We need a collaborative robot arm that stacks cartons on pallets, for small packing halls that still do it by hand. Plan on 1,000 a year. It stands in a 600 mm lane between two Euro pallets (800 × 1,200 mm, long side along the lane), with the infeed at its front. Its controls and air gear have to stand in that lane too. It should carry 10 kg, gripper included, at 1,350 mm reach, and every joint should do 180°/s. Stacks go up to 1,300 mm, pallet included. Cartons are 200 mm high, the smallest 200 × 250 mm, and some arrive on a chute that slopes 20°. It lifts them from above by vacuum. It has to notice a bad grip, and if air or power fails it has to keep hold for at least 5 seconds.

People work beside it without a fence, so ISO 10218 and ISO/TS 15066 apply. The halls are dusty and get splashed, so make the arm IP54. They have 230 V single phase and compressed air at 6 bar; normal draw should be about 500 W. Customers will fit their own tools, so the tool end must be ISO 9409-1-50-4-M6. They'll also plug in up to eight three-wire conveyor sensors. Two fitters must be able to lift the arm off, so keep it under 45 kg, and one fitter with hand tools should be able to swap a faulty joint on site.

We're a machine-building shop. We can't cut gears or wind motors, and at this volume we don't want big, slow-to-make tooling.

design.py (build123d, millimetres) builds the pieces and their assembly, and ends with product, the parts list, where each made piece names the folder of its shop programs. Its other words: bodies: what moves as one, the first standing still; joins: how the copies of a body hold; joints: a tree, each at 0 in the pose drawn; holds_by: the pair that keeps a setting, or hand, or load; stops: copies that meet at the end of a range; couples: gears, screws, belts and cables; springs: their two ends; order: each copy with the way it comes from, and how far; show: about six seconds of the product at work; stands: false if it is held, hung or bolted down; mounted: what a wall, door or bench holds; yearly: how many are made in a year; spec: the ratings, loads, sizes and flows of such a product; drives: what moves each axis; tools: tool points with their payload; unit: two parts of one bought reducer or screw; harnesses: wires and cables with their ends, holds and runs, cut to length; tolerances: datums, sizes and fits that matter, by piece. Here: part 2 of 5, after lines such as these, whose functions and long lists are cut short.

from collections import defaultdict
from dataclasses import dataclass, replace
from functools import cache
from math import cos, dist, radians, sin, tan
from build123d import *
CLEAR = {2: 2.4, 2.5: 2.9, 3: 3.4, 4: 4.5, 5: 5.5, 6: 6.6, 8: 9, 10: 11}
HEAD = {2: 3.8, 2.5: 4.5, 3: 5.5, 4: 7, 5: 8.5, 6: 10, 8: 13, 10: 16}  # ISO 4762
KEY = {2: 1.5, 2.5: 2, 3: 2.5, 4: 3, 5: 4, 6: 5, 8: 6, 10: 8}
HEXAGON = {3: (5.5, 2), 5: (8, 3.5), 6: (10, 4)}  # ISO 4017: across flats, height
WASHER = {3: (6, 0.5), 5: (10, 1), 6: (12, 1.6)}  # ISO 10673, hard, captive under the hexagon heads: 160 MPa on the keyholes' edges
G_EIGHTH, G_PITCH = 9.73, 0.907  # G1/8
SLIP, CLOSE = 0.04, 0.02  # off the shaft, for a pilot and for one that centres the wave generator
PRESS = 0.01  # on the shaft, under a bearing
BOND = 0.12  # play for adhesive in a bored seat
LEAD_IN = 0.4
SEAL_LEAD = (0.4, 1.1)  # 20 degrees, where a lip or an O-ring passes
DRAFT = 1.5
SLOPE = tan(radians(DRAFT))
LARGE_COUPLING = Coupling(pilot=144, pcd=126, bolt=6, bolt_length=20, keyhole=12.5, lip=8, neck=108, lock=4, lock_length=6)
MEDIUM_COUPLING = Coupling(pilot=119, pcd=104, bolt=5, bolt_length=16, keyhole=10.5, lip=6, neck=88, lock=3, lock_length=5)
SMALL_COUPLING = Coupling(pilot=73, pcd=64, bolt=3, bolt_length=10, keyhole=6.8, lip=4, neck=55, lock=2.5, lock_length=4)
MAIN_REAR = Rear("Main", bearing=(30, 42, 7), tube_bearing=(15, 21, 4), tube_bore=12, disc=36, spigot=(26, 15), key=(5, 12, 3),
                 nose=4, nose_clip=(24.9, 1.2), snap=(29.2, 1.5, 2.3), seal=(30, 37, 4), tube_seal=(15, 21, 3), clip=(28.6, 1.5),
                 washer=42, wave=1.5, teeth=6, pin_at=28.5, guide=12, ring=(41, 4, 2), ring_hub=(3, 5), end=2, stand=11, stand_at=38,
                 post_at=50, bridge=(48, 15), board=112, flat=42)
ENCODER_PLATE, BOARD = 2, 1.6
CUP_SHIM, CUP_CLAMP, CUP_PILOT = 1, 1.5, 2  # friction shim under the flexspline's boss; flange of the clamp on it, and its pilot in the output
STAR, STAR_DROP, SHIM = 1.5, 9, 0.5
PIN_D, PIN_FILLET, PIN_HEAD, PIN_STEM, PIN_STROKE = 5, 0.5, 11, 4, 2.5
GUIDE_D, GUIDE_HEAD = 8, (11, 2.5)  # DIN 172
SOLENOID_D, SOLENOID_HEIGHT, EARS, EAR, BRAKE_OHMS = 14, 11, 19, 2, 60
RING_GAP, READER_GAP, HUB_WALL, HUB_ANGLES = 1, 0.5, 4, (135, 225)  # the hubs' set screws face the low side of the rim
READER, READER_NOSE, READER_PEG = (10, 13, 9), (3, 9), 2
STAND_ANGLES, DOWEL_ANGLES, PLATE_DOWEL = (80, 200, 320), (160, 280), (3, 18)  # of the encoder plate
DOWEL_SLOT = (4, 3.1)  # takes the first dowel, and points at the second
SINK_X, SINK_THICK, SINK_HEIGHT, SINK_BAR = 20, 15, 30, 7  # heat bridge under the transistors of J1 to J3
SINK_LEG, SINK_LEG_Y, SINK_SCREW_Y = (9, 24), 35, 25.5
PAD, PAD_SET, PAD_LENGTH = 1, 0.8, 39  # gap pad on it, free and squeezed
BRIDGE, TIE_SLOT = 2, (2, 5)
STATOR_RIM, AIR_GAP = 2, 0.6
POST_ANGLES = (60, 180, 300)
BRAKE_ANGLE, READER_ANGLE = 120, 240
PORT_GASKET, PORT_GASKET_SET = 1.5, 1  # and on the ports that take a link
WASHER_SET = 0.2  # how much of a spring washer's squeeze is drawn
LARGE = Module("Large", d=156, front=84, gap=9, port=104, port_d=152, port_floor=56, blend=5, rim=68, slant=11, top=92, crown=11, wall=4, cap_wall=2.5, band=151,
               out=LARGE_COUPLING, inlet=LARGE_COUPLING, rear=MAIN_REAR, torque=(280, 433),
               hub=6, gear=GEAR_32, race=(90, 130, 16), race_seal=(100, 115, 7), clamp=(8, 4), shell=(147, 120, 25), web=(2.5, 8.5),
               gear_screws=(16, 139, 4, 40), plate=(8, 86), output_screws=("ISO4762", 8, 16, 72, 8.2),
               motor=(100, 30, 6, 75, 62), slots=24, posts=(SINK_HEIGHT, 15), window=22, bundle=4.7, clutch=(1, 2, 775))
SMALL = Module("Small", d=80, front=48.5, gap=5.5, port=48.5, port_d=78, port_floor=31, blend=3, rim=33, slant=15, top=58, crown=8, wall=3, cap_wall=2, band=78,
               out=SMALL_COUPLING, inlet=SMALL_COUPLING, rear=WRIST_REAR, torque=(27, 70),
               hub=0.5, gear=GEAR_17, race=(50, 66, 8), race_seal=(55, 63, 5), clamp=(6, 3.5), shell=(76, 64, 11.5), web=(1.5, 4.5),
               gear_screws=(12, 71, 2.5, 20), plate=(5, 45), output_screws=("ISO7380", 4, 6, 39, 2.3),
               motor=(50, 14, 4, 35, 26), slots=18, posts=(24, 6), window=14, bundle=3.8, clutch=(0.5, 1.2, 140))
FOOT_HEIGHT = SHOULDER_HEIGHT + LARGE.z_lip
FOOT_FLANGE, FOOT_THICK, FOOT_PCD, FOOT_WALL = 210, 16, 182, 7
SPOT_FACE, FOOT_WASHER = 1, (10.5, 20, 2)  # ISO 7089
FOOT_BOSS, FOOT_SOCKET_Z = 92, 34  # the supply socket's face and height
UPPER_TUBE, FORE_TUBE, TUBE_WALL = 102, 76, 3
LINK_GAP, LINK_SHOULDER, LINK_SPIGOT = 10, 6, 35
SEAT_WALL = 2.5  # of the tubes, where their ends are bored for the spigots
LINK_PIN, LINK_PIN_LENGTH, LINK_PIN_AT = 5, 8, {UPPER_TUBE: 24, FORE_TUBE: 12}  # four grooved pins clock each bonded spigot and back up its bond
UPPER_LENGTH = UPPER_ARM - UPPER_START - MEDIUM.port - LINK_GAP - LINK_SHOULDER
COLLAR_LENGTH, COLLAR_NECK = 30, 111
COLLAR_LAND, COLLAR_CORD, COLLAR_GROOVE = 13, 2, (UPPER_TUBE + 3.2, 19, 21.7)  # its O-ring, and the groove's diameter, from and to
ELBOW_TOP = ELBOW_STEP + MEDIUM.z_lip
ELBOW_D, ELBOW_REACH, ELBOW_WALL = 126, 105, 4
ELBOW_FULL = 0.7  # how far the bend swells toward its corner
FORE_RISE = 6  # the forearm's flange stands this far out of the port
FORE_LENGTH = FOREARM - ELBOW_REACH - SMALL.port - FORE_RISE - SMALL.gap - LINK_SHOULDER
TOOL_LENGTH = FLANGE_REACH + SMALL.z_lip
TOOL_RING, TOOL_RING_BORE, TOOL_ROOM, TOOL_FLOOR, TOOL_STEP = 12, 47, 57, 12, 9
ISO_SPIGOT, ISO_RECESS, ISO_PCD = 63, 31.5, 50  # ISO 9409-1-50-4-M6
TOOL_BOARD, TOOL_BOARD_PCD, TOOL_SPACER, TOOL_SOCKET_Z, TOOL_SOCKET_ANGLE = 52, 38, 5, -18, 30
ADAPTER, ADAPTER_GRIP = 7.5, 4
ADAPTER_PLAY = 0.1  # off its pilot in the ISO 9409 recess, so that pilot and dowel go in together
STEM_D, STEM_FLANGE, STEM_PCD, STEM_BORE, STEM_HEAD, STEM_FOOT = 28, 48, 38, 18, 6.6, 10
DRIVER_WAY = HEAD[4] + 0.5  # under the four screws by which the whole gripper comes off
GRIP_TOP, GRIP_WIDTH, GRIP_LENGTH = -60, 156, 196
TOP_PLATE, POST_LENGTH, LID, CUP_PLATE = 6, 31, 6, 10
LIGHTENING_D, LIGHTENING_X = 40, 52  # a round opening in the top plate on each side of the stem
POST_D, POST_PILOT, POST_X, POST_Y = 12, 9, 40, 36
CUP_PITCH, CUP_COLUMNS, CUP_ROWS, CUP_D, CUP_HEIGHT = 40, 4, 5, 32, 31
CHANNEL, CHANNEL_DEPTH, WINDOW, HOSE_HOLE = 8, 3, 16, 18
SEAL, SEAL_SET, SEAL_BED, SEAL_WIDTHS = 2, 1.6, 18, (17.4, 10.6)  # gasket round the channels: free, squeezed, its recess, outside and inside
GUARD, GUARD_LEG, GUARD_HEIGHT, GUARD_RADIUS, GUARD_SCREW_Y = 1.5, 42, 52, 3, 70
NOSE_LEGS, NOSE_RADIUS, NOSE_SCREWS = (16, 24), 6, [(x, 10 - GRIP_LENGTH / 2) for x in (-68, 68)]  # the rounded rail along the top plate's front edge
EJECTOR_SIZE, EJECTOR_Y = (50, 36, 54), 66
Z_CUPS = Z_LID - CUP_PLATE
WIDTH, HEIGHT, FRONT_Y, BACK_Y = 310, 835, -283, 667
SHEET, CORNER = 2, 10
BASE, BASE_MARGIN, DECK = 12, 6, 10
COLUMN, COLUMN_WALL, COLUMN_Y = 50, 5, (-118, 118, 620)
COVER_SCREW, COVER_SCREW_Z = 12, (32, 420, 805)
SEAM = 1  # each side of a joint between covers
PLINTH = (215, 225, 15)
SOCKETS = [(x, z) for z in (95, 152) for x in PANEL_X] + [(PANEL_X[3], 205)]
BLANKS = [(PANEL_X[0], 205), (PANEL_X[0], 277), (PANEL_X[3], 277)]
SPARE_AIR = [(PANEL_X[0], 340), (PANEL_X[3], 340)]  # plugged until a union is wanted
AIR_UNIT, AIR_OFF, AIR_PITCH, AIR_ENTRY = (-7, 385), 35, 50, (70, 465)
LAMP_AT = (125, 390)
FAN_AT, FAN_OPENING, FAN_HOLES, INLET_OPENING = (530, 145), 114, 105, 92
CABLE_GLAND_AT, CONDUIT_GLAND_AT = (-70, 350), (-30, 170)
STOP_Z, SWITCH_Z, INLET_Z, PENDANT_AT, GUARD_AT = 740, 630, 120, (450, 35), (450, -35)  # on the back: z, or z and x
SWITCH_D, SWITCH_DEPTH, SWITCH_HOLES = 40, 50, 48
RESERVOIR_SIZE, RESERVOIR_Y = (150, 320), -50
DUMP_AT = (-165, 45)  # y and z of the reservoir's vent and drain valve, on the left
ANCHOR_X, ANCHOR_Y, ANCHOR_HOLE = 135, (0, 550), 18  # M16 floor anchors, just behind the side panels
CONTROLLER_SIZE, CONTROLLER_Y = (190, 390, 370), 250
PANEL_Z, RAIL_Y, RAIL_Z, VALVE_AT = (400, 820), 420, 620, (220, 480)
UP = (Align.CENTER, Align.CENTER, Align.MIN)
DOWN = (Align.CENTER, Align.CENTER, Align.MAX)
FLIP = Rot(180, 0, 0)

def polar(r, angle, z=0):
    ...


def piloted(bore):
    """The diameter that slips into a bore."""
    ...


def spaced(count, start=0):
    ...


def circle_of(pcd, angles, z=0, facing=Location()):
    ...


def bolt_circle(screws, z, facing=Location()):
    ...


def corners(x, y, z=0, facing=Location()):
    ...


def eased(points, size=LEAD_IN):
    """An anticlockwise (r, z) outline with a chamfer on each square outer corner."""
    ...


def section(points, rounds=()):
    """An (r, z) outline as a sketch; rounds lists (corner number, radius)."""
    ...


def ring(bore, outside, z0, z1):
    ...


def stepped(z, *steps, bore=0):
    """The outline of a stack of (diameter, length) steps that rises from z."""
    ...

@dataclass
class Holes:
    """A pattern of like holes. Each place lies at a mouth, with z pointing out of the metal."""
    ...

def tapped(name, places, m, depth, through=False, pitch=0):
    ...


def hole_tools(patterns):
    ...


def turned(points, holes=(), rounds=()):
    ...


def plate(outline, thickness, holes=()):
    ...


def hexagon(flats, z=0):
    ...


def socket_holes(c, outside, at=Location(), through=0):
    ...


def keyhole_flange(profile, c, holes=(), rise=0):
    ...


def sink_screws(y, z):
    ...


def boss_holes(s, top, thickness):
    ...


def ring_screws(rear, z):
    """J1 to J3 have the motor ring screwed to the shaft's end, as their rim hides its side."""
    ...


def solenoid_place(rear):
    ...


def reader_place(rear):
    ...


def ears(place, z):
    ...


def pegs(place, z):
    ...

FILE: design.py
def encoder_plate_outline(rear):
    """Toward the port it has a bay for the motor's leads, and beside that two bridges to which the port's wires are tied. What carries board and cap passes it without touching."""
    edge, y = rear.bridge
    with BuildSketch() as outline:
        Circle(rear.board / 2)
        split(bisect_by=Plane.YZ.offset(edge), keep=Keep.BOTTOM)
        with Locations((rear.ring[0] / 2 + (12 if rear is MAIN_REAR else 5), 0)):
            Rectangle(rear.board, 2 * (y - BRIDGE) - TIE_SLOT[1], align=(Align.MIN, Align.CENTER), mode=Mode.SUBTRACT)
        fillet(outline.vertices().filter_by_position(Axis.X, 0, edge + 1), 1)
        with Locations(*[(edge - BRIDGE - TIE_SLOT[0] / 2, side * y) for side in (-1, 1)]):
            RectangleRounded(*TIE_SLOT, 0.5, mode=Mode.SUBTRACT)
        Circle(rear.ring[0] / 2 + 1, mode=Mode.SUBTRACT)
        with Locations(*circle_of(2 * rear.stand_at, STAND_ANGLES)):
            Circle(CLEAR[3] / 2, mode=Mode.SUBTRACT)
        with Locations(polar(rear.stand_at, DOWEL_ANGLES[0])):
            SlotOverall(*DOWEL_SLOT, rotation=sum(DOWEL_ANGLES) / 2 + 90, mode=Mode.SUBTRACT)
        with PolarLocations(rear.board / 2, len(POST_ANGLES), POST_ANGLES[0]):
            SlotCenterToCenter(rear.board - 2 * rear.post_at, 8, mode=Mode.SUBTRACT)
        with Locations(Rot(0, 0, BRAKE_ANGLE) * Pos(rear.pin_at / 2, 0)):
            SlotCenterToCenter(rear.pin_at, PIN_HEAD + 1, mode=Mode.SUBTRACT)
        with Locations(reader_place(rear) * Pos(-READER[0] / 2, 0)):
            RectangleRounded(2 * READER_NOSE[0] + 1, READER_NOSE[1] + 1, 0.5, mode=Mode.SUBTRACT)
        if rear is MAIN_REAR:
            with Locations(*sink_screws(SINK_LEG_Y, 0)):
                RectangleRounded(SINK_THICK + 2, SINK_LEG[0] + 3, 1, mode=Mode.SUBTRACT)
    return outline.sketch


def encoder_plate_holes(rear):
    t = ENCODER_PLATE
    return [tapped("solenoid and read head", ears(solenoid_place(rear), t) + ears(reader_place(rear), t), 2, t, True),
            Holes("read head's pegs", pegs(reader_place(rear), t), READER_PEG, t, reamed=True),
            Holes("dowel", circle_of(2 * rear.stand_at, DOWEL_ANGLES[1:], t), PLATE_DOWEL[0] + CLOSE, t, reamed=True)]


def make_encoder_plate(rear):
    return plate(encoder_plate_outline(rear), ENCODER_PLATE, encoder_plate_holes(rear))


def drive_board_outline(rear):
    """Round, with a hole for the grommet and flats where wires come up past the edge."""
    with BuildSketch() as outline:
        Circle(rear.board / 2)
        for angle, flat in ((0, rear.flat), (BRAKE_ANGLE, rear.board / 2 - 4), (READER_ANGLE, rear.board / 2 - 4)):
            with Locations(Rot(0, 0, angle) * Pos(flat, 0)):
                Rectangle(rear.board, rear.board, align=(Align.MIN, Align.CENTER), mode=Mode.SUBTRACT)
        Circle(rear.tube_bore / 2, mode=Mode.SUBTRACT)
    return outline.sketch


def board_screws(rear):
    return circle_of(2 * rear.post_at, POST_ANGLES, BOARD) + sink_screws(SINK_SCREW_Y, BOARD) * (rear is MAIN_REAR)


def make_drive_board(rear):
    return plate(drive_board_outline(rear), BOARD, [Holes("screws", board_screws(rear), 3.2, BOARD)])


def heat_bridge_outline(stock=0):
    """It straddles the encoder: two legs on the bulkhead, and between two lands for the board a seat for the gap pad. Stock is left for milling."""
    (width, shoulder), seat, top = SINK_LEG, PAD_LENGTH / 2 + 0.5, SINK_HEIGHT + stock
    inner, outer = SINK_LEG_Y - width / 2, SINK_LEG_Y + width / 2
    half = [(seat - 2, SINK_HEIGHT - SINK_BAR), (inner, SINK_HEIGHT / 2), (inner, -stock), (outer, -stock), (outer, shoulder), (inner + 1, shoulder), (inner + 1, top)]
    half += [(seat, top), (seat, top - PAD_SET)] * (not stock)
    with BuildSketch() as outline:
        Polygon(*half, *[(-x, y) for x, y in half[::-1]], align=None)
    return outline.sketch


def heat_bridge_holes():
    down = lambda x, y: [Pos(side * x, y, SINK_THICK / 2) * Rot(-90, 0, 0) for side in (-1, 1)]
    return [Holes("leg screws", down(SINK_LEG_Y, SINK_LEG[1]), CLEAR[3], SINK_LEG[1]), tapped("board screws", down(SINK_SCREW_Y, SINK_HEIGHT), 3, 5.5)]


def make_heat_bridge():
    """Takes the power stage's heat from the gap pad down to the bulkhead."""
    return plate(heat_bridge_outline(), SINK_THICK, heat_bridge_holes())


# ================================================================ foot
def foot_skin(stock=0):
    r, top = LARGE.port_d / 2, FOOT_HEIGHT + stock
    with BuildPart() as skin:
        revolve(section([(0, -stock), (FOOT_FLANGE / 2 + stock * SLOPE, -stock), (FOOT_FLANGE / 2 - FOOT_THICK * SLOPE, FOOT_THICK),
                         (r + (FOOT_HEIGHT - FOOT_THICK) * SLOPE, FOOT_THICK), (r - stock * SLOPE, top), (0, top)], [(2, 3), (3, 3)]), Axis.Z)
        with BuildSketch(Plane.XY.offset(FOOT_THICK - 1)):  # block for the supply socket
            with Locations((FOOT_BOSS + 2, 0)):
                RectangleRounded(30, 40, 4, align=(Align.MAX, Align.CENTER))
        extrude(amount=FOOT_SOCKET_Z + 4, taper=DRAFT)
    return skin.part


def foot_room():
    r, throat, ledge = LARGE.port_d / 2 - FOOT_WALL, LARGE_COUPLING.neck / 2, FOOT_HEIGHT - 30
    return turned([(0, -10), (r + 2, -10), (r, ledge - 8), (throat + 1.5, ledge), (throat, FOOT_HEIGHT + 10), (0, FOOT_HEIGHT + 10)], rounds=[(2, 6), (3, 4)])


def foot_dowels(z, facing=Location()):
    return circle_of(FOOT_PCD, (90, 270), z, facing)


def foot_holes():
    side = Pos(FOOT_BOSS + 2, 0, FOOT_SOCKET_Z) * Rot(0, 90, 0)
    return [Holes("foot bolts", circle_of(FOOT_PCD, spaced(4, 45), FOOT_THICK), CLEAR[10], FOOT_THICK, counterbore=(FOOT_WASHER[1] + 1, SPOT_FACE)),
            Holes("dowels", foot_dowels(0, FLIP), 8.1, FOOT_THICK, reamed=True),
            replace(tapped("supply socket", [side], 20, 42, True, 1.5), counterbore=(30, 2)),
            *socket_holes(LARGE_COUPLING, LARGE.port_d, Pos(0, 0, FOOT_HEIGHT))]


def lip_bore(c, z):
    return [(0, z - c.lip), (c.pilot / 2, z - c.lip), (c.pilot / 2, z - LEAD_IN), (c.pilot / 2 + LEAD_IN, z), (0, z)]


def make_foot():
    with BuildPart() as foot:
        add(foot_skin())
        add(foot_room(), mode=Mode.SUBTRACT)
        revolve(section(lip_bore(LARGE_COUPLING, FOOT_HEIGHT)), Axis.Z, mode=Mode.SUBTRACT)
        add(hole_tools(foot_holes()), mode=Mode.SUBTRACT)
    return foot.part


# ================================================================ links
def pin_holes(tube, end, inset=0):
    """Through a tube and the spigot in it; end is the tube's end face, with z into the tube."""
    return Holes("grooved pins", [end * Rot(0, 0, a) * Pos(tube / 2 - inset, 0, LINK_PIN_AT[tube]) * Rot(0, 90, 0) for a in spaced(4, 45)], LINK_PIN, LINK_PIN_LENGTH)


def spigot_holes(tube, end):
    return pin_holes(tube, end, SEAT_WALL + BOND / 2)


def link_flange_profile(c, tube, gap=LINK_GAP, rise=0):
    """Keyhole flange, neck for the spanner, shoulder, and the spigot that is bonded into the tube."""
    rim, neck, spigot = piloted(c.pilot) / 2, min(c.neck, tube - 4) / 2, tube / 2 - SEAT_WALL - BOND / 2
    z, bore = rise + gap, min(neck - 6, tube / 2 - 11)
    collar = [(rim, PORT_GASKET_SET), (tube / 2 + 1, PORT_GASKET_SET), (tube / 2 + 1, rise)] if rise else [(rim, 0)]
    shoulder = [(tube / 2 + 1, z), (tube / 2 + 1, z + 1.5), (tube / 2, z + 3)] if rise else [(tube / 2, z)]  # the forearm's is as wide as the band, whose lip presses on it
    end = z + LINK_SHOULDER + LINK_SPIGOT
    return eased([(bore, -c.lip), (rim, -c.lip), *collar, (neck, rise), (neck, z), *shoulder, (tube / 2, z + LINK_SHOULDER), (spigot, z + LINK_SHOULDER),
                  (spigot, end), (spigot - 3, end), (spigot - 3, z + LINK_SHOULDER + 1), (bore, z + LINK_SHOULDER + 1)])


UPPER_SEAT, FORE_SEAT = Pos(0, 0, LINK_GAP + LINK_SHOULDER), Pos(0, 0, FORE_RISE + SMALL.gap + LINK_SHOULDER)  # where the tubes stop on their flanges


def make_upper_arm_flange(c):
    return keyhole_flange(link_flange_profile(c, UPPER_TUBE), c, [spigot_holes(UPPER_TUBE, UPPER_SEAT)])


def make_forearm_flange():
    return keyhole_flange(link_flange_profile(SMALL_COUPLING, FORE_TUBE, SMALL.gap, FORE_RISE), SMALL_COUPLING, [spigot_holes(FORE_TUBE, FORE_SEAT)], FORE_RISE)


def tube_seat(tube):
    """The bored end of a link's tube, from its face inward."""
    r = tube / 2 - SEAT_WALL
    return [(r + LEAD_IN, 0), (r, LEAD_IN), (r, LINK_SPIGOT + 1), (tube / 2 - TUBE_WALL, LINK_SPIGOT + 2)]


def tube_edge(tube):
    """The outside of that end; the upper arm's leads its collar's O-ring on."""
    return [(tube / 2 - 2 * SEAL_LEAD[0], 0), (tube / 2, 2 * SEAL_LEAD[1])] if tube == UPPER_TUBE else [(tube / 2, 0)]


def tube_holes(tube, length):
    return [pin_holes(tube, end) for end in (Location(), Pos(0, 0, length) * FLIP)]


def link_tube(tube, length):
    end = tube_seat(tube)[::-1] + tube_edge(tube)
    return turned([*end, *[(r, length - z) for r, z in end[::-1]]], tube_holes(tube, length))


def make_upper_arm_tube():
    return link_tube(UPPER_TUBE, UPPER_LENGTH)


def make_forearm_tube():
    return link_tube(FORE_TUBE, FORE_LENGTH)


def collar_profile(s):
    """Slides along the tube over the coupling screws; it flares to the port's diameter, and seals on the port by a gasket and on the tube by an O-ring."""
    r, inside, neck, bore = max(s.port_d, COLLAR_NECK + 3) / 2, max(s.inlet.pilot / 2 - 1, UPPER_TUBE / 2 + 1), COLLAR_NECK / 2, UPPER_TUBE / 2 + 0.2
    return eased([(inside, PORT_GASKET_SET), (r, PORT_GASKET_SET), (r, 7), (neck, COLLAR_LENGTH - 8), (neck, COLLAR_LENGTH), (bore, COLLAR_LENGTH),
                  (bore, COLLAR_LENGTH - COLLAR_LAND), (inside, 6)])


def collar_holes():
    return [tapped("set screws", [Rot(0, 0, a) * Pos(COLLAR_NECK / 2, 0, COLLAR_LENGTH - 4) * Rot(0, 90, 0) for a in (0, 180)], 4, (COLLAR_NECK - UPPER_TUBE) / 2, True)]


def make_collar(s):
    with BuildPart() as collar:
        add(turned(collar_profile(s), collar_holes()))
        revolve(section(ring(UPPER_TUBE, *COLLAR_GROOVE)), Axis.Z, mode=Mode.SUBTRACT)
    return collar.part


def elbow_bend(inset=0):
    """A reducing bend that flows from the coupling's circle to the tube's, steered by two ovals between them."""
    mouth, tail = ELBOW_D / 2 - inset, FORE_TUBE / 2 - inset
    rails = []
    for side in (-1, 1):  # back and throat
        start, corner, end = Vector(side * mouth, 0, ELBOW_TOP), Vector(side * mouth, 0, side * tail), Vector(ELBOW_REACH, 0, side * tail)
        rails.append([start, start + (corner - start) * ELBOW_FULL, end + (corner - end) * ELBOW_FULL, end])
    quarters = [Face.make_bezier_surface([[ends[k], ends[k] + Vector(0, y * wide, 0), (ends[0] + ends[1]) / 2 + Vector(0, y * wide, 0)]
                                          for *ends, wide in zip(*rails, (mouth, mouth, tail, tail))], [[1, cos(radians(45)), 1]] * 4) for k in (0, 1) for y in (-1, 1)]
    lids = [Face(Wire.make_circle(mouth, Plane.XY.offset(ELBOW_TOP))), Face(Wire.make_circle(tail, Plane.YZ.offset(ELBOW_REACH)))]
    return Solid(Shell(quarters + lids))


ELBOW_SPIGOT = FORE_TUBE - 2 * SEAT_WALL - BOND
ELBOW_SOCKET = Pos(0, 0, ELBOW_TOP) * Rot(0, 0, 90)
ELBOW_TAIL = Pos(ELBOW_REACH, 0, 0) * Rot(0, 90, 0)


def elbow_skin(stock=0):
    with BuildPart() as skin:
        add(elbow_bend())
        if stock:
            extrude(skin.faces().filter_by(GeomType.PLANE), stock)
        spigot = stepped(-2, (ELBOW_SPIGOT + 2 * stock, LINK_SPIGOT + stock + 2))
        add(ELBOW_TAIL * turned(spigot if stock else eased(spigot)))
    return skin.part


def elbow_room(past=1):
    """The hollow of the bend; a ring of metal stays under the coupling's threads, and one behind the spigot."""
    ledge = ELBOW_TOP - 24
    with BuildPart() as room:
        add(elbow_bend(ELBOW_WALL))
        split(bisect_by=Plane.XY.offset(ledge), keep=Keep.BOTTOM)
        split(bisect_by=Plane.YZ.offset(ELBOW_REACH - 6), keep=Keep.BOTTOM)
        revolve(section(stepped(ledge - 1, (MEDIUM_COUPLING.neck, ELBOW_TOP - ledge + 1 + past))), Axis.Z)
        add(ELBOW_TAIL * turned(stepped(-7, (FORE_TUBE - 2 * TUBE_WALL - 2 * ELBOW_WALL, LINK_SPIGOT + 7 + past))))
    return room.part


def elbow_holes():
    return [*socket_holes(MEDIUM_COUPLING, ELBOW_D, ELBOW_SOCKET), spigot_holes(FORE_TUBE, ELBOW_TAIL)]


def make_elbow():
    with BuildPart() as elbow:
        add(elbow_skin())
        add(elbow_room(), mode=Mode.SUBTRACT)
        revolve(section(lip_bore(MEDIUM_COUPLING, ELBOW_TOP)), Axis.Z, mode=Mode.SUBTRACT)
        add(hole_tools(elbow_holes()), mode=Mode.SUBTRACT)
    return elbow.part


# ================================================================ tool end: z = 0 is the lip's face
TOOL_SCREWS = spaced(12, 15)
TOOL_SOCKET = Rot(0, 0, TOOL_SOCKET_ANGLE) * Pos(SMALL.port_d / 2, 0, TOOL_SOCKET_Z) * Rot(0, 90, 0)
Z_TOOL_FLOOR = TOOL_FLOOR - TOOL_LENGTH


def tool_ring_profile():
    c, r, pilot = SMALL_COUPLING, SMALL.port_d / 2, (TOOL_ROOM - SLIP) / 2
    return eased([(TOOL_RING_BORE / 2, -TOOL_RING - 1.5), (pilot, -TOOL_RING - 1.5), (pilot, -TOOL_RING), (r, -TOOL_RING), (r, 0), (c.pilot / 2, 0),
                  (c.pilot / 2, -c.lip), (TOOL_RING_BORE / 2, -c.lip)])


def tool_ring_holes():
    c = SMALL_COUPLING
    return [Holes("body screws", circle_of(c.pcd, TOOL_SCREWS, -c.lip), CLEAR[2.5], TOOL_RING - c.lip, countersink=5.8),
            *socket_holes(c, SMALL.port_d, through=TOOL_RING - c.lip)]


def make_tool_ring():
    return turned(tool_ring_profile(), tool_ring_holes())


def tool_flange_profile():
    r, spigot, z = SMALL.port_d / 2, (ISO_SPIGOT - SLIP) / 2, -TOOL_LENGTH
    return eased([(0, z + 6), (ISO_RECESS / 2, z + 6), (ISO_RECESS / 2, z), (spigot, z), (spigot, z + TOOL_STEP), (r, z + TOOL_STEP), (r, -TOOL_RING),
                  (TOOL_ROOM / 2, -TOOL_RING), (TOOL_ROOM / 2, Z_TOOL_FLOOR), (0, Z_TOOL_FLOOR)], 0.6)


def tool_flange_holes():
    pcd = SMALL_COUPLING.pcd
    return [replace(tapped("ISO 9409 threads", circle_of(ISO_PCD, spaced(4, 45), -TOOL_LENGTH, FLIP), 6, 7.8), depth=9.6),
            Holes("ISO 9409 dowel", circle_of(ISO_PCD, [0], -TOOL_LENGTH, FLIP), 6, 8, through=False, reamed=True),
            tapped("ring screws", circle_of(pcd, TOOL_SCREWS, -TOOL_RING), 2.5, 5.5),
            tapped("board screws", circle_of(TOOL_BOARD_PCD, (90, 270), Z_TOOL_FLOOR), 2.5, 6.5),
            replace(tapped("tool socket", [TOOL_SOCKET], 8, 12, True, 1), counterbore=(11, 1))]


def make_tool_flange():
    return turned(tool_flange_profile(), tool_flange_holes())


def tool_board_outline():
    with BuildSketch() as outline:
        Circle(TOOL_BOARD / 2)
    return outline.sketch


def make_tool_board():
    return plate(tool_board_outline(), BOARD, [Holes("screws", circle_of(TOOL_BOARD_PCD, (90, 270), BOARD), 2.7, BOARD)])


# ================================================================ gripper
CUP_GRID = [((i - (CUP_COLUMNS - 1) / 2) * CUP_PITCH, (j - (CUP_ROWS - 1) / 2) * CUP_PITCH) for i in range(CUP_COLUMNS) for j in range(CUP_ROWS)]
CUPS = [p for p in CUP_GRID if dist(p, (0, 0)) > CUP_PITCH]  # the middle stays open for the driver
VACUUM_PORTS = [(CUP_PITCH + 4, 1.5 * CUP_PITCH), (-CUP_PITCH / 2, CUP_PITCH - 4)]  # one for each half of the cups
LID_SCREWS = [(x * CUP_PITCH, y * CUP_PITCH) for x in (-1, 1) for y in (-2.1, 2.1)]
WINDOWS = [(WINDOW, 170), (2 * CUP_PITCH + WINDOW, 48)]  # a cross through lid and cup plate, by which the stem's screws are reached
EJECTOR_FEET = [(x, EJECTOR_Y + 22) for x in (-18, 18)]
BRACKET_X, BRACKET_SIZE, INLET_HEIGHT = -52, (10, 46, 42), 22


def stem_screws(z, facing=Location()):
    return circle_of(STEM_PCD, spaced(4), z, facing)


def adapter_profile():
    pilot, r = (ISO_RECESS - ADAPTER_PLAY) / 2, ISO_SPIGOT / 2
    return eased([(STEM_BORE / 2 + 2, -ADAPTER), (r, -ADAPTER), (r, 0), (pilot, 0), (pilot, 4), (STEM_BORE / 2 + 2, 4)])


def adapter_holes():
    return [Holes("flange screws", circle_of(ISO_PCD, spaced(4, 45), -ADAPTER, FLIP), CLEAR[6], ADAPTER, counterbore=(11, ADAPTER - ADAPTER_GRIP)),
            Holes("dowel", circle_of(ISO_PCD, [90], -ADAPTER, FLIP), 5.98, ADAPTER, reamed=True),
            tapped("stem screws", stem_screws(-ADAPTER, FLIP), 4, ADAPTER, True)]


def make_gripper_adapter():
    return turned(adapter_profile(), adapter_holes())


def stem_profile():
    return eased(stepped(GRIP_TOP - 2, (STEM_BORE + 4 - SLIP, 2), (STEM_FLANGE, STEM_FOOT), (STEM_D, -GRIP_TOP - STEM_FOOT - STEM_HEAD - ADAPTER), (STEM_FLANGE, STEM_HEAD),
                         (STEM_BORE + 4 - SLIP, 2), bore=STEM_BORE))


def stem_holes():
    return [Holes("adapter screws", stem_screws(-ADAPTER), CLEAR[4], STEM_HEAD), Holes("way for the driver", stem_screws(GRIP_TOP, FLIP), DRIVER_WAY, STEM_FOOT),
            tapped("plate screws", circle_of(STEM_PCD, spaced(4, 45), GRIP_TOP, FLIP), 5, STEM_FOOT, True)]


def make_gripper_stem():
    return turned(stem_profile(), stem_holes())


def gripper_outline(*holes, windows=()):
    with BuildSketch() as outline:
        RectangleRounded(GRIP_WIDTH, GRIP_LENGTH, 6)
        for d, points in holes:
            with Locations(*points):
                Circle(d / 2, mode=Mode.SUBTRACT)
        for size in windows:
            RectangleRounded(*size, 6, mode=Mode.SUBTRACT)
    return outline.sketch


def top_plate_outline():
    return gripper_outline((STEM_BORE + 4.2, [(0, 0)]), (CLEAR[5], circle_of(STEM_PCD, spaced(4, 45))), (CLEAR[6], corners(POST_X, POST_Y)), (HOSE_HOLE, VACUUM_PORTS),
                           (CLEAR[5], [(BRACKET_X, EJECTOR_Y + y) for y in (-16, 16)]), (DRIVER_WAY, stem_screws(0)), (LIGHTENING_D, [(-LIGHTENING_X, 0), (LIGHTENING_X, 0)]))


def top_plate_holes():
    return [tapped("ejector and rail", [Pos(*p, TOP_PLATE) for p in EJECTOR_FEET + NOSE_SCREWS], 4, TOP_PLATE, True)]


def make_top_plate():
    return plate(top_plate_outline(), TOP_PLATE, top_plate_holes())


def post_profile():
    return [(max(r, CLEAR[6] / 2), z) for r, z in eased(stepped(-3, (POST_PILOT - 0.25, 3), (POST_D, POST_LENGTH)))]


def make_gripper_post():
    return turned(post_profile())


def lid_outline():
    return gripper_outline((CLEAR[5], LID_SCREWS), (POST_PILOT, corners(POST_X, POST_Y)), windows=WINDOWS)


def lid_holes():
    return [tapped("vacuum ports", [Pos(*p, LID) for p in VACUUM_PORTS], G_EIGHTH, LID, True, G_PITCH)]


def make_manifold_lid():
    return plate(lid_outline(), LID, lid_holes())


def manifold_gasket_outline():
    """A closed loop round one circuit."""
    with BuildSketch() as outline:
        for width, mode in zip(SEAL_WIDTHS, (Mode.ADD, Mode.SUBTRACT)):
            for a, b in vacuum_channels([1]):
                SlotCenterPoint((Vector(a) + Vector(b)) / 2, b, width, mode=mode)
    return outline.sketch


def make_manifold_gasket():
    return plate(manifold_gasket_outline(), SEAL)


def vacuum_channels(sides=(-1, 1)):
    """Two circuits: each has a channel over its outer column of cups, and at each end a branch to two of the inner ones."""
    (outer, y), inner, cross, start = CUPS[-1], CUP_PITCH / 2, VACUUM_PORTS[0][1], VACUUM_PORTS[1][1]
    branches = [((a, k * ya), (b, k * yb)) for k in (-1, 1) for a, ya, b, yb in ((inner, start, inner, y), (inner, cross, outer, cross))]
    return [((side * a, ya), (side * b, yb)) for side in sides for (a, ya), (b, yb) in [((outer, -y), (outer, y)), *branches]]


def guard_screws(x, z):
    return [Pos(i * x, j * GUARD_SCREW_Y + k, z) * Rot(0, 90 * i, 0) for i in (1, -1) for j in (1, -1) for k in (-7, 7)]


def cup_plate_holes():
    return [tapped("cups", [Pos(*p, CUP_PLATE) for p in CUPS], G_EIGHTH, CUP_PLATE, True, G_PITCH),
            tapped("lid screws", [Pos(*p, CUP_PLATE) for p in LID_SCREWS], 5, CUP_PLATE, True), tapped("post screws", corners(POST_X, POST_Y, CUP_PLATE), 6, CUP_PLATE, True),
            tapped("guard screws", guard_screws(GRIP_WIDTH / 2, 4.5), 3, 6.5)]


def make_cup_plate():
    with BuildPart() as manifold:
        extrude(gripper_outline(windows=WINDOWS), CUP_PLATE)
        for width, depth in ((SEAL_BED, SEAL_SET), (CHANNEL, CHANNEL_DEPTH)):
            with BuildSketch(Plane.XY.offset(CUP_PLATE)):
                for a, b in vacuum_channels():
                    SlotCenterPoint((Vector(a) + Vector(b)) / 2, b, width)
            extrude(amount=-depth, mode=Mode.SUBTRACT)
        add(hole_tools(cup_plate_holes()), mode=Mode.SUBTRACT)
    return manifold.part


def side_guard_outline():
    """x runs along the gripper and y up from the cup plate's underside."""
    with BuildSketch() as outline:
        RectangleRounded(GRIP_LENGTH - 12, GRIP_TOP - Z_CUPS - 2, 2, align=(Align.CENTER, Align.MIN))
        with Locations(*[(p.position.Y, p.position.Z) for p in guard_screws(1, 4.5)[:4]]):
            Circle(CLEAR[3] / 2, mode=Mode.SUBTRACT)
    return outline.sketch


def make_side_guard():
    return plate(side_guard_outline(), GUARD)


GUARD_HOLES = [(GRIP_LENGTH / 2 - GUARD_SCREW_Y + k, z * (GUARD_HEIGHT / 2 - 15)) for k in (-7, 7) for z in (-1, 1)]  # it fits either way up
CORNER_GUARD = ((GUARD_LEG, GUARD_LEG), GUARD_RADIUS, GUARD_HEIGHT, CLEAR[3], GUARD_HOLES)
FRONT_RAIL = (NOSE_LEGS, NOSE_RADIUS, GRIP_WIDTH, CLEAR[4], [(GRIP_LENGTH / 2 + NOSE_RADIUS + y, x) for x, y in NOSE_SCREWS])


def bent_angle(legs, radius, length, hole, holes):
    """The inner faces lie on x = 0 and y = 0."""
    with BuildPart() as angle:
        with BuildSketch():
            for grow, mode in ((GUARD, Mode.ADD), (0, Mode.SUBTRACT)):
                with Locations((grow, grow)):
                    RectangleRounded(2 * legs[0], 2 * legs[1], radius + grow, align=Align.MAX, mode=mode)
            Rectangle(2 * legs[0], 2 * legs[1], mode=Mode.INTERSECT)
        extrude(amount=length / 2, both=True)
        add(hole_tools([Holes("screws", [Pos(GUARD, -y, z) * Rot(0, 90, 0) for y, z in holes], hole, GUARD)]), mode=Mode.SUBTRACT)
    return angle.part


def make_corner_guard():
    return bent_angle(*CORNER_GUARD)


def make_front_rail():
    return bent_angle(*FRONT_RAIL)


def bracket_outline():
    with BuildSketch() as outline:
        Rectangle(*BRACKET_SIZE[1:], align=(Align.CENTER, Align.MIN))
        fillet(outline.vertices().group_by(Axis.Y)[-1], 12)
        with Locations((0, INLET_HEIGHT)):
            Circle(25.4 / 2, mode=Mode.SUBTRACT)
    return outline.sketch


def bracket_holes():
    return [tapped("screws", [Pos(x, 0, BRACKET_SIZE[0] / 2) * Rot(90, 0, 0) for x in (-16, 16)], 5, 7.5)]


def make_conduit_bracket():
    return plate(bracket_outline(), BRACKET_SIZE[0], bracket_holes())


# ================================================================ pedestal
INSIDE = WIDTH / 2 - SHEET
MIDDLE_Y, DEPTH = (FRONT_Y + BACK_Y) / 2, BACK_Y - FRONT_Y
COLUMN_LENGTH = HEIGHT - BASE - DECK
PLINTH_BOLTS = (PLINTH[0] / 2 - 17, PLINTH[1] / 2 - 17)
CONTROLLER_FEET = [Pos(0, CONTROLLER_Y, 0) * p for p in corners(CONTROLLER_SIZE[0] / 2 - 20, CONTROLLER_SIZE[1] / 2 + 14)]
RESERVOIR_FEET = [Pos(i * (RESERVOIR_SIZE[0] / 2 + 12), RESERVOIR_Y, 0) for i in (-1, 1)]
RAIL_SCREWS = [(RAIL_Y + y, RAIL_Z) for y in (-130, 130)]
VALVE_SCREWS = [(VALVE_AT[0] + y, VALVE_AT[1] + y) for y in (-12, 12)]

EARTH_AT, EARTH_BAR = (RAIL_Y + 112, RAIL_Z - 130), (90, 9, 12)
EARTH_SCREWS = [(EARTH_AT[0] + y, EARTH_AT[1]) for y in (-39, 39)]


def base_plate_outline():
    with BuildSketch() as outline:
        with Locations((0, MIDDLE_Y)):
            RectangleRounded(WIDTH + 2 * BASE_MARGIN, DEPTH + 2 * BASE_MARGIN, 4)
        with Locations(*[(side * ANCHOR_X, y) for side in (-1, 1) for y in ANCHOR_Y]):
            Circle(ANCHOR_HOLE / 2, mode=Mode.SUBTRACT)
    return outline.sketch


def base_plate_holes():
    return [tapped("controller and reservoir", [Pos(0, 0, BASE) * p for p in CONTROLLER_FEET + RESERVOIR_FEET], 6, BASE, True)]


def make_base_plate():
    return plate(base_plate_outline(), BASE, base_plate_holes())


def column_holes():
    return [tapped("cover screws", [Pos(i * COLUMN / 2, j * COVER_SCREW, z - BASE) * Rot(0, 90 * i, 0) for i in (1, -1) for j in (1, -1) for z in COVER_SCREW_Z], 5, COLUMN_WALL, True)]


def make_column():
    with BuildSketch() as tube:
        RectangleRounded(COLUMN, COLUMN, 2 * COLUMN_WALL)
        RectangleRounded(COLUMN - 2 * COLUMN_WALL, COLUMN - 2 * COLUMN_WALL, COLUMN_WALL, mode=Mode.SUBTRACT)
    return plate(tube.sketch, COLUMN_LENGTH, column_holes())


def deck_outline():
    with BuildSketch() as outline:
        with Locations((0, MIDDLE_Y)):
            RectangleRounded(2 * INSIDE - 0.6, DEPTH - 2 * SHEET - 0.6, CORNER)
        for at, d in ((LAMP_AT, 22.3), (CABLE_GLAND_AT, 20.3), (CONDUIT_GLAND_AT, 32.3)):
            with Locations(at):
                Circle(d / 2, mode=Mode.SUBTRACT)
    return outline.sketch


def deck_holes():
    return [tapped("plinth bolts", corners(*PLINTH_BOLTS, DECK), 10, DECK, True)]


def make_deck():
    return plate(deck_outline(), DECK, deck_holes())


def plinth_outline():
    with BuildSketch() as outline:
        RectangleRounded(*PLINTH[:2], 3)
    return outline.sketch


def plinth_holes():
    t = PLINTH[2]
    return [Holes("plinth bolts", corners(*PLINTH_BOLTS, t), CLEAR[10], t, counterbore=(18, 10)), tapped("foot bolts", circle_of(FOOT_PCD, spaced(4, 45), t), 10, t, True),
            Holes("dowels", [Rot(0, 0, 90) * p for p in foot_dowels(t)], 7.98, t, reamed=True)]


def make_plinth():
    return plate(plinth_outline(), PLINTH[2], plinth_holes())


FRONT_RETURN, BACK_RETURN = COLUMN_Y[0] - FRONT_Y - SEAM, BACK_Y - COLUMN_Y[2] - SEAM
AIR_SCREWS = [(AIR_UNIT[0], AIR_UNIT[1] + z) for z in (38, 56)]
FRONT_HOLES = [(16.2, SOCKETS + BLANKS + SPARE_AIR + [AIR_ENTRY]), (CLEAR[5], AIR_SCREWS)]
FRONT_LEFT_HOLES = [(16.2, DUMP_AT[0] - FRONT_Y, DUMP_AT[1])]
SWITCH_SCREWS = corners(SWITCH_HOLES / 2, SWITCH_HOLES / 2, 3)
BACK_HOLES = [(22.3, [(0, STOP_Z)]), (20.3, [(0, INLET_Z), (-PENDANT_AT[1], PENDANT_AT[0])]), (16.2, [(-GUARD_AT[1], GUARD_AT[0])]), (SWITCH_D + 1, [(0, SWITCH_Z)]),
              (CLEAR[5], [(p.position.X, SWITCH_Z + p.position.Y) for p in SWITCH_SCREWS])]


def end_cover(returns, holes, left_holes=()):
    """A channel whose outer face lies on y = 0; its two returns reach back to the columns."""
    with BuildPart() as cover:
        with BuildSketch(Plane.XY.offset(BASE)):
            for inset, mode in ((0, Mode.ADD), (SHEET, Mode.SUBTRACT)):
                with Locations((0, inset)):
                    RectangleRounded(WIDTH - 2 * inset, 2 * returns, CORNER + SHEET - inset, align=(Align.CENTER, Align.MIN), mode=mode)
            Rectangle(2 * WIDTH, 2 * returns, mode=Mode.INTERSECT)
        extrude(amount=HEIGHT - BASE)
        add(hole_tools([Holes("panel", [Pos(x, 0, z) * Rot(90, 0, 0) for x, z in points], d, SHEET) for d, points in holes]), mode=Mode.SUBTRACT)
        screws = [Pos(i * WIDTH / 2, returns + SEAM - COVER_SCREW, z) * Rot(0, 90 * i, 0) for i in (1, -1) for z in COVER_SCREW_Z[::2]]
        add(hole_tools([Holes("screws", screws, 6, SHEET), *[Holes("left", [Pos(-WIDTH / 2, y, z) * Rot(0, -90, 0)], d, SHEET) for d, y, z in left_holes]]), mode=Mode.SUBTRACT)
    return cover.part


def make_front_cover():
    return end_cover(FRONT_RETURN, FRONT_HOLES, FRONT_LEFT_HOLES)


def make_back_cover():
    return end_cover(BACK_RETURN, BACK_HOLES)


SIDE_SCREWS = [(y, z) for y in (COLUMN_Y[0] + COVER_SCREW, COLUMN_Y[2] - COVER_SCREW) for z in COVER_SCREW_Z[::2]]
PANEL_SCREWS = [(y, z) for y in (COLUMN_Y[1] + COVER_SCREW, COLUMN_Y[2] - COVER_SCREW) for z in COVER_SCREW_Z[1:]]


def side_panel_outline(fan):
    """Drawn in the pedestal's y and z. The fan blows out on the right; air comes in on the left. Both openings lie behind filters."""
    with BuildSketch() as outline:
        with Locations((COLUMN_Y[0] + SEAM, BASE)):
            RectangleRounded(COLUMN_Y[2] - COLUMN_Y[0] - 2 * SEAM, HEIGHT - BASE, 1.5, align=Align.MIN)
        with Locations(*SIDE_SCREWS):
            Circle(3, mode=Mode.SUBTRACT)
        with Locations(FAN_AT):
            if fan:
                Circle(FAN_OPENING / 2, mode=Mode.SUBTRACT)
            else:
                RectangleRounded(INLET_OPENING, INLET_OPENING, 6, mode=Mode.SUBTRACT)
            with GridLocations(FAN_HOLES, FAN_HOLES, 2, 2):
                Circle(CLEAR[4] / 2, mode=Mode.SUBTRACT)
    return outline.sketch


def make_side_panel(fan):
    return plate(side_panel_outline(fan), SHEET)


MOUNTING_PLATE = 4


def mounting_plate_outline():
    with BuildSketch() as outline:
        with Locations((COLUMN_Y[1], PANEL_Z[0])):
            RectangleRounded(COLUMN_Y[2] - COLUMN_Y[1], PANEL_Z[1] - PANEL_Z[0] - 4, 4, align=Align.MIN)
        with Locations(*PANEL_SCREWS):
            Circle(3, mode=Mode.SUBTRACT)
    return outline.sketch


def mounting_plate_holes():
    return [tapped("rail, valve and earth bar", [Pos(*p, MOUNTING_PLATE) for p in (*RAIL_SCREWS, *VALVE_SCREWS, *EARTH_SCREWS)], 4, MOUNTING_PLATE, True)]


def make_mounting_plate():
    return plate(mounting_plate_outline(), MOUNTING_PLATE, mounting_plate_holes())


# ================================================================ standard parts
@cache
def make_screw(standard, m, length):
    r, tip = m / 2, 0.12 * m
    shank = [(0, -length), (r - tip, -length), (r, tip - length)]
    with BuildPart() as screw:
        if standard == "ISO10644":
            (flats, height), (washer, thick) = HEXAGON[m], WASHER[m]
            revolve(section([*[(x, z + thick) for x, z in shank], (r, 0), (washer / 2, 0), (washer / 2, thick), (0, thick)]), Axis.Z)
            extrude(hexagon(flats, thick), height)
        else:
            head = {"ISO4762": [(r, 0), (HEAD[m] / 2, 0), (HEAD[m] / 2, 0.9 * m), (HEAD[m] / 2 - 0.1 * m, m), (0, m)],
                    "ISO7380": [(r, 0), (0.86 * m if m > 5 else 0.95 * m, 0), (0.8 * m, 0.3 * m), (0.45 * m, 0.55 * m), (0, 0.55 * m)],
                    "ISO10642": [(r, -0.62 * m), (1.12 * m, 0), (0, 0)], "ISO4026": [(r, 0), (0, 0)]}[standard]
            revolve(section(shank + head), Axis.Z)
            extrude(hexagon(KEY[m] if standard == "ISO4762" else 0.55 * m, head[-1][1]), -0.45 * m, mode=Mode.SUBTRACT)
    return screw.part


def make_dowel(d, length):
    return turned(eased(stepped(0, (d, length)), 0.6 if d > 4 else 0.3))


def make_grooved_pin():
    with BuildPart() as pin:
        add(make_dowel(LINK_PIN + SLIP, LINK_PIN_LENGTH))
        with PolarLocations(LINK_PIN / 2, 3):
            Box(0.5, 0.5, LINK_PIN_LENGTH, rotation=(0, 0, 45), align=UP, mode=Mode.SUBTRACT)
    return pin.part


def make_nut(thread, flats, height):
    with BuildPart() as nut:
        extrude(hexagon(flats), height)
        Hole(thread / 2)
    return nut.part


def standoff_thread(length):
    return min(6, length - 1)


def make_standoff(length):
    with BuildPart() as standoff:
        extrude(hexagon(5.5), length)
        Cylinder(1.5, 6, align=DOWN)
        with Locations((0, 0, length)):
            Hole(1.5, standoff_thread(length))
    return standoff.part


def make_bearing_ring(size, outer):
    bore, outside, width = size
    r, ball = bore / 2 + 0.2 * (outside - bore) + 0.05 * outer, 0.12 * (outside - bore)
    race = [(r, 0), (r, width / 2 - ball), (r + ball, width / 2), (r, width / 2 + ball), (r, width)]
    return turned(eased([(outside / 2, 0), (outside / 2, width), *race[::-1]] if outer else [(bore / 2, width), (bore / 2, 0), *race], 0.25))


def make_circlip(groove, thickness):
    r, width = groove / 2, groove / 8
    with BuildSketch() as outline:
        with Locations((0, 0.2 * width)):
            Circle(r + 0.8 * width)
        with Locations((0, -r)):
            Rectangle(12, 10)
        Circle(r + 4, mode=Mode.INTERSECT)
        Circle(r, mode=Mode.SUBTRACT)
        Rectangle(3.6, 2 * r, align=(Align.CENTER, Align.MAX), mode=Mode.SUBTRACT)
        with Locations((-3.9, -r - 1.4), (3.9, -r - 1.4)):
            Circle(1, mode=Mode.SUBTRACT)
    return plate(outline.sketch, thickness)


def make_snap_ring(groove, thickness, width):
    with BuildSketch() as outline:
        Circle(groove / 2 + width)
        Circle(groove / 2, mode=Mode.SUBTRACT)
        Rectangle(3, groove, align=(Align.CENTER, Align.MAX), mode=Mode.SUBTRACT)
    return plate(outline.sketch, thickness)


def make_lip_seal(bore, outside, width):
    """Its lip and its open side face the gear's grease, at z = 0; the rubber is drawn 0.1 into seat and shaft."""
    r, case, wall = bore / 2, outside / 2, (outside - bore) / 8
    return turned([(r + 0.2, 0), (r + wall + 0.1, 0), (r + wall + 0.3, width - 1), (case - wall, width - 1), (case - wall, 0), (case - 0.1, 0), (case + 0.1, 0.4),
                   (case + 0.1, width - 0.4), (case - 0.1, width), (r + 0.4, width), (r - 0.1, 0.5)])


def make_o_ring(bore, thickness):
    with BuildPart() as cord:
        Torus((bore + thickness) / 2, thickness / 2)
    return cord.part


def make_brake_bush(rear):
    """z = 0 is the underside of its head."""
    shank = rear.guide - GUIDE_HEAD[1]
    return turned(eased(stepped(-shank, (GUIDE_D + 2 * PRESS, shank), GUIDE_HEAD, bore=PIN_D)))


def make_gap_pad():
    with BuildPart() as pad:
        Box(SINK_THICK, PAD_LENGTH, PAD, align=UP)
    return pad.part


def make_shim(rear):
    return turned(ring(rear.bearing[0] + 0.1, rear.washer, 0, SHIM))


def make_preload_washer(rear, thickness=0.3, waves=3):
    bore, outside, rise = rear.bearing[1] - 3.8, rear.bearing[1] - 0.6, (rear.wave + WASHER_SET - thickness) / 2
    with BuildPart() as washer:
        edges = [Edge.make_spline([polar(d / 2, a, rise * (1 + cos(radians(waves * a))) - WASHER_SET / 2) for a in spaced(8 * waves)], periodic=True) for d in (bore, outside)]
        extrude(Face.make_surface_from_curves(*edges), thickness, dir=(0, 0, 1))
    return washer.part


def make_brake_washer(s):
    """A disc spring, its rim against the brake star."""
    inner, outer, low, high = (s.rear.bearing[0] + 0.3) / 2, s.rear.washer / 2, -WASHER_SET / 2, s.rear.wave + WASHER_SET / 2
    return turned([(inner, low), (outer, high - s.clutch[0]), (outer, high), (inner, low + s.clutch[0])])


def make_foot_washer():
    return turned(ring(*FOOT_WASHER[:2], 0, FOOT_WASHER[2]))


def make_board_spacer():
    return turned(ring(2.7, 5, 0, TOOL_SPACER))


def make_hose_grommet():
    return turned(stepped(-1.5, (HOSE_HOLE + 4, 1.5), (HOSE_HOLE, TOP_PLATE), (HOSE_HOLE + 4, 1.5), bore=HOSE_HOLE - 4))


def make_earth_stud():
    return turned(stepped(0, (10, 3), (4, 9)))


def make_earth_bar():
    with BuildPart() as bar:
        Box(*EARTH_BAR, align=UP)
        with Locations(*[(y - EARTH_AT[0], 0, EARTH_BAR[2]) for y, _ in EARTH_SCREWS]):
            Hole(CLEAR[4] / 2)
    return bar.part


def make_key(rear):
    with BuildSketch() as outline:
        SlotOverall(rear.key[1] - 0.1, rear.key[0])
    return plate(outline.sketch, rear.key[0])


def make_bush(s):
    return turned(stepped(-2, (s.rear.tube_bearing[0], 2), (s.rear.tube_bore + 0.5, 4), bore=s.bundle))


def make_grommet(s):
    """Tight in the board and round the wires, so that their twist ends here and not at the terminals."""
    hole = s.rear.tube_bore
    return turned(stepped(-1.5, (hole + 3, 1.5), (hole + 0.4, BOARD), (hole + 3, 1.5), bore=s.bundle))


# ================================================================ bought units of a joint
def make_circular_spline(s):
    g = s.gear
    return turned(eased(ring(g.pitch + 0.2, g.d - CLOSE, s.z_spline, s.z_gear), 0.3), [Holes("screws", bolt_circle(g.screws, s.z_gear), CLEAR[g.screws[2]], g.width)])


def make_flexspline(s):
    (boss, bore, thick), r, wall, z = s.gear.boss, s.gear.pitch / 2, s.gear.wall, s.z_cup
    return turned([(bore / 2, z), (r, z), (r, s.z_gear - 0.5), (r - wall, s.z_gear - 0.5), (r - wall, z + wall), (boss / 2, z + wall), (boss / 2, z + thick), (bore / 2, z + thick)],
                  boss_holes(s, z + thick, thick), [(1, 2 * wall), (4, wall)])


def make_wave_generator(s):
    (bore, length), (width, _, depth), race = s.rear.spigot, s.rear.key, s.gear.width - 1
    with BuildPart() as cam:
        revolve(section(eased(stepped(s.z_cam, (bore + 10, length - race), (s.gear.pitch - 2 * s.gear.wall - 0.2, race), bore=bore))), Axis.Z)
        with Locations((0, 0, s.z_cam)):
            Box(bore / 2 + width - depth + 0.2, width + 0.02, length, align=(Align.MIN, Align.CENTER, Align.MIN), mode=Mode.SUBTRACT)
    return cam.part


def make_friction_shim(s):
    return turned(ring(s.gear.boss[1] + 0.2, s.gear.boss[0], s.z_cup - CUP_SHIM, s.z_cup), boss_holes(s, s.z_cup, CUP_SHIM))


def make_stator(s):
    """Stack and both end windings."""
    d, stack, coil, bore, _ = s.motor
    r, inner, outer = bore / 2, bore / 2 + 1, d / 2 - STATOR_RIM
    with BuildPart() as stator:
        revolve(section(eased([(r, 0), (inner, 0), (inner, -coil), (outer, -coil), (outer, 0), (d / 2, 0), (d / 2, stack), (outer, stack), (outer, stack + coil),
                               (inner, stack + coil), (inner, stack), (r, stack)], 1)), Axis.Z)
        with PolarLocations(r, s.slots, 180 / s.slots):
            Box(1.6, 1.2, stack, align=UP, mode=Mode.SUBTRACT)
    return stator.part


def make_rotor(s):
    r = s.motor[3] / 2 - AIR_GAP
    with BuildPart() as rotor:
        revolve(section(ring(s.motor[4], 2 * r, -2, s.motor[1] + 2)), Axis.Z)
        with PolarLocations(r, 20, 9):
            Box(4, 0.5, 4 * s.motor[1], mode=Mode.SUBTRACT)  # between the magnets
    return rotor.part


def hub_screws(rear, use):
    """The set screws of an encoder ring; z = 0 is the end of the rotor shaft."""
    (_, track, web), (m, hub) = rear.ring, rear.ring_hub
    bore, z = (rear.bearing[0], web - track - hub / 2) if use == "motor" else (rear.tube_bearing[0], web + RING_GAP + track + hub / 2)
    angles = () if use == "motor" and rear is MAIN_REAR else HUB_ANGLES
    return Holes("set screws", [Rot(0, 0, a) * Pos(bore / 2 + HUB_WALL, 0, z) * Rot(0, 90, 0) for a in angles], m, HUB_WALL)


def make_motor_encoder_ring(rear):
    """A cup that is centred on the rotor shaft, and seats on its end over the tube bearing's outer ring."""
    (d, track, web), r, throat = rear.ring, rear.bearing[0] / 2, rear.tube_bearing[1] / 2 - 0.8
    low = web - track
    hub = [(r, low)] if rear is MAIN_REAR else [(r, low - rear.ring_hub[1]), (r + HUB_WALL, low - rear.ring_hub[1]), (r + HUB_WALL, low)]
    return turned(eased([*hub, (d / 2, low), (d / 2, web), (throat, web), (throat, 0), (r, 0)], 0.3),
                  [hub_screws(rear, "motor"), Holes("screws", ring_screws(rear, web), CLEAR[2], web, countersink=4.5)])


def make_output_encoder_ring(rear):
    """Its nose seats on the tube bearing's inner ring, which sets the gap to the motor ring."""
    (d, track, web), tube = rear.ring, rear.tube_bearing[0]
    return turned(eased(stepped(0, (tube + 1.8, web + RING_GAP), (d, track), (tube + 2 * HUB_WALL, rear.ring_hub[1]), bore=tube), 0.2), [hub_screws(rear, "output")])


def eared_foot():
    with BuildSketch() as foot:
        SlotCenterToCenter(EARS, 5, rotation=90)
        with Locations(*ears(Location(), 0)):
            Circle(CLEAR[2] / 2, mode=Mode.SUBTRACT)
    return foot.sketch


def make_read_head():
    with BuildPart() as head:
        extrude(eared_foot(), EAR)
        Box(*READER, align=UP)
        with Locations((-READER[0] / 2, 0)):
            Box(*READER_NOSE, ENCODER_PLATE, align=(Align.MIN, Align.CENTER, Align.MAX))
        with Locations(*pegs(Location(), 0)):
            Cylinder((READER_PEG - CLOSE) / 2, ENCODER_PLATE, align=DOWN)
    return head.part


def make_solenoid():
    with BuildPart() as case:
        extrude(eared_foot(), EAR)
        Cylinder(SOLENOID_D / 2, SOLENOID_HEIGHT, align=UP)
        revolve(section(stepped(0, (PIN_STEM + 0.2, 1), (8.2, PIN_STROKE + 4.5))), Axis.Z, mode=Mode.SUBTRACT)
    return case.part


def make_plunger():
    return turned(stepped(-1, (PIN_STEM, 2 + PIN_STROKE), (8, 4.5)), [Holes("thread", [Pos(0, 0, -1) * FLIP], 2.5, 5)])


# ================================================================ bought fittings: z = 0 is the face that they seat on, +z is outside
def make_supply_socket():
    return turned([(0, -12), (10, -12), (10, 0), (14, 0), (14, 4), (11.5, 4), (11.5, 18), (9, 18), (9, 6), (0, 6)])


def make_supply_plug():
    """Fluted coupling nut, barrel and hexagon gland nut."""
    with BuildPart() as plug:
        revolve(section(eased([(0, 6), (8.95, 6), (8.95, 18), (11.5, 18), (11.5, 7), (14, 7), (14, 26), (12, 26), (12, 52), (11.5, 52), (11.5, 62), (8, 68), (0, 68)])), Axis.Z)
        extrude(hexagon(25, 52), 9)
        with PolarLocations(16.2, 12, 15):
            Cylinder(3, 30, align=UP, mode=Mode.SUBTRACT)
    return plug.part


def make_tool_socket():
    return turned([(0, -9), (4, -9), (4, 0), (5, 0), (5, 2), (4, 2), (4, 9), (2.8, 9), (2.8, 3), (0, 3)])


def make_tool_socket_cap():
    with BuildPart() as cap:
        revolve(section(eased([(0, 9), (4, 9), (4, 2.5), (5.5, 2.5), (5.5, 12), (0, 12)], 0.6)), Axis.Z)
        with PolarLocations(5.5, 20, 9):
            Box(0.5, 0.5, 30, rotation=(0, 0, 45), mode=Mode.SUBTRACT)
    return cap.part


def make_suction_cup():
    r = CUP_D / 2
    folds = [(7, -9), (r - 1, -12), (r - 1, -14), (r - 6, -17), (r - 1, -20), (r - 1, -22), (r - 6, -25), (r, 1 - CUP_HEIGHT), (r, -CUP_HEIGHT)]
    with BuildPart() as cup:
        revolve(section([(0, 7), (0, -9), *[(x - 2, z) for x, z in folds], *folds[::-1], (7, -5), (G_EIGHTH / 2, -5), (G_EIGHTH / 2, 7)]), Axis.Z)
        extrude(hexagon(14.5), -5)
        Hole(1.75)
    return cup.part


def make_push_in_fitting():
    with BuildPart() as fitting:
        revolve(section(stepped(-5.5, (G_EIGHTH, 5.5), (11.8, 16.5), (10, 2.5))), Axis.Z)
        extrude(hexagon(13), 5)
        Hole(2.25)
    return fitting.part


EJECTOR_INLET, EJECTOR_SOCKET = [Pos(-EJECTOR_SIZE[0] / 2, 0, INLET_HEIGHT + z) * Rot(0, -90, 0) for z in (-2, 7.5)]


def make_ejector():
    width, depth, height = EJECTOR_SIZE
    with BuildPart() as ejector:
        Box(width, depth, height, align=UP)
        fillet(ejector.edges().filter_by(Axis.Z), 3)
        with Locations((0, depth / 2, 0)):
            Box(width - 6, 18, 4, align=UP)
        with Locations(*[(x, y - EJECTOR_Y, 4) for x, y in EJECTOR_FEET]):
            Hole(CLEAR[4] / 2, 4)
        with Locations((15, 8, height), (15, -8, height)):  # vacuum ports
            Cylinder(6, 8, align=UP)
        with Locations(EJECTOR_INLET, Pos(width / 2, 0, INLET_HEIGHT) * Rot(0, 90, 0)):  # air inlet, silencer
            Cylinder(6, 6, align=UP)
        with Locations((-9, 8, height), (-9, -8, height)):  # a vacuum switch for each circuit
            Box(24, 12, 5, align=UP)
        with Locations((0, depth / 2, 14)):  # release valve
            Box(15, 12, 36, align=(Align.CENTER, Align.MIN, Align.MIN))
        with Locations(EJECTOR_SOCKET):
            Box(5.5, 13, 1, align=UP)
    return ejector.part
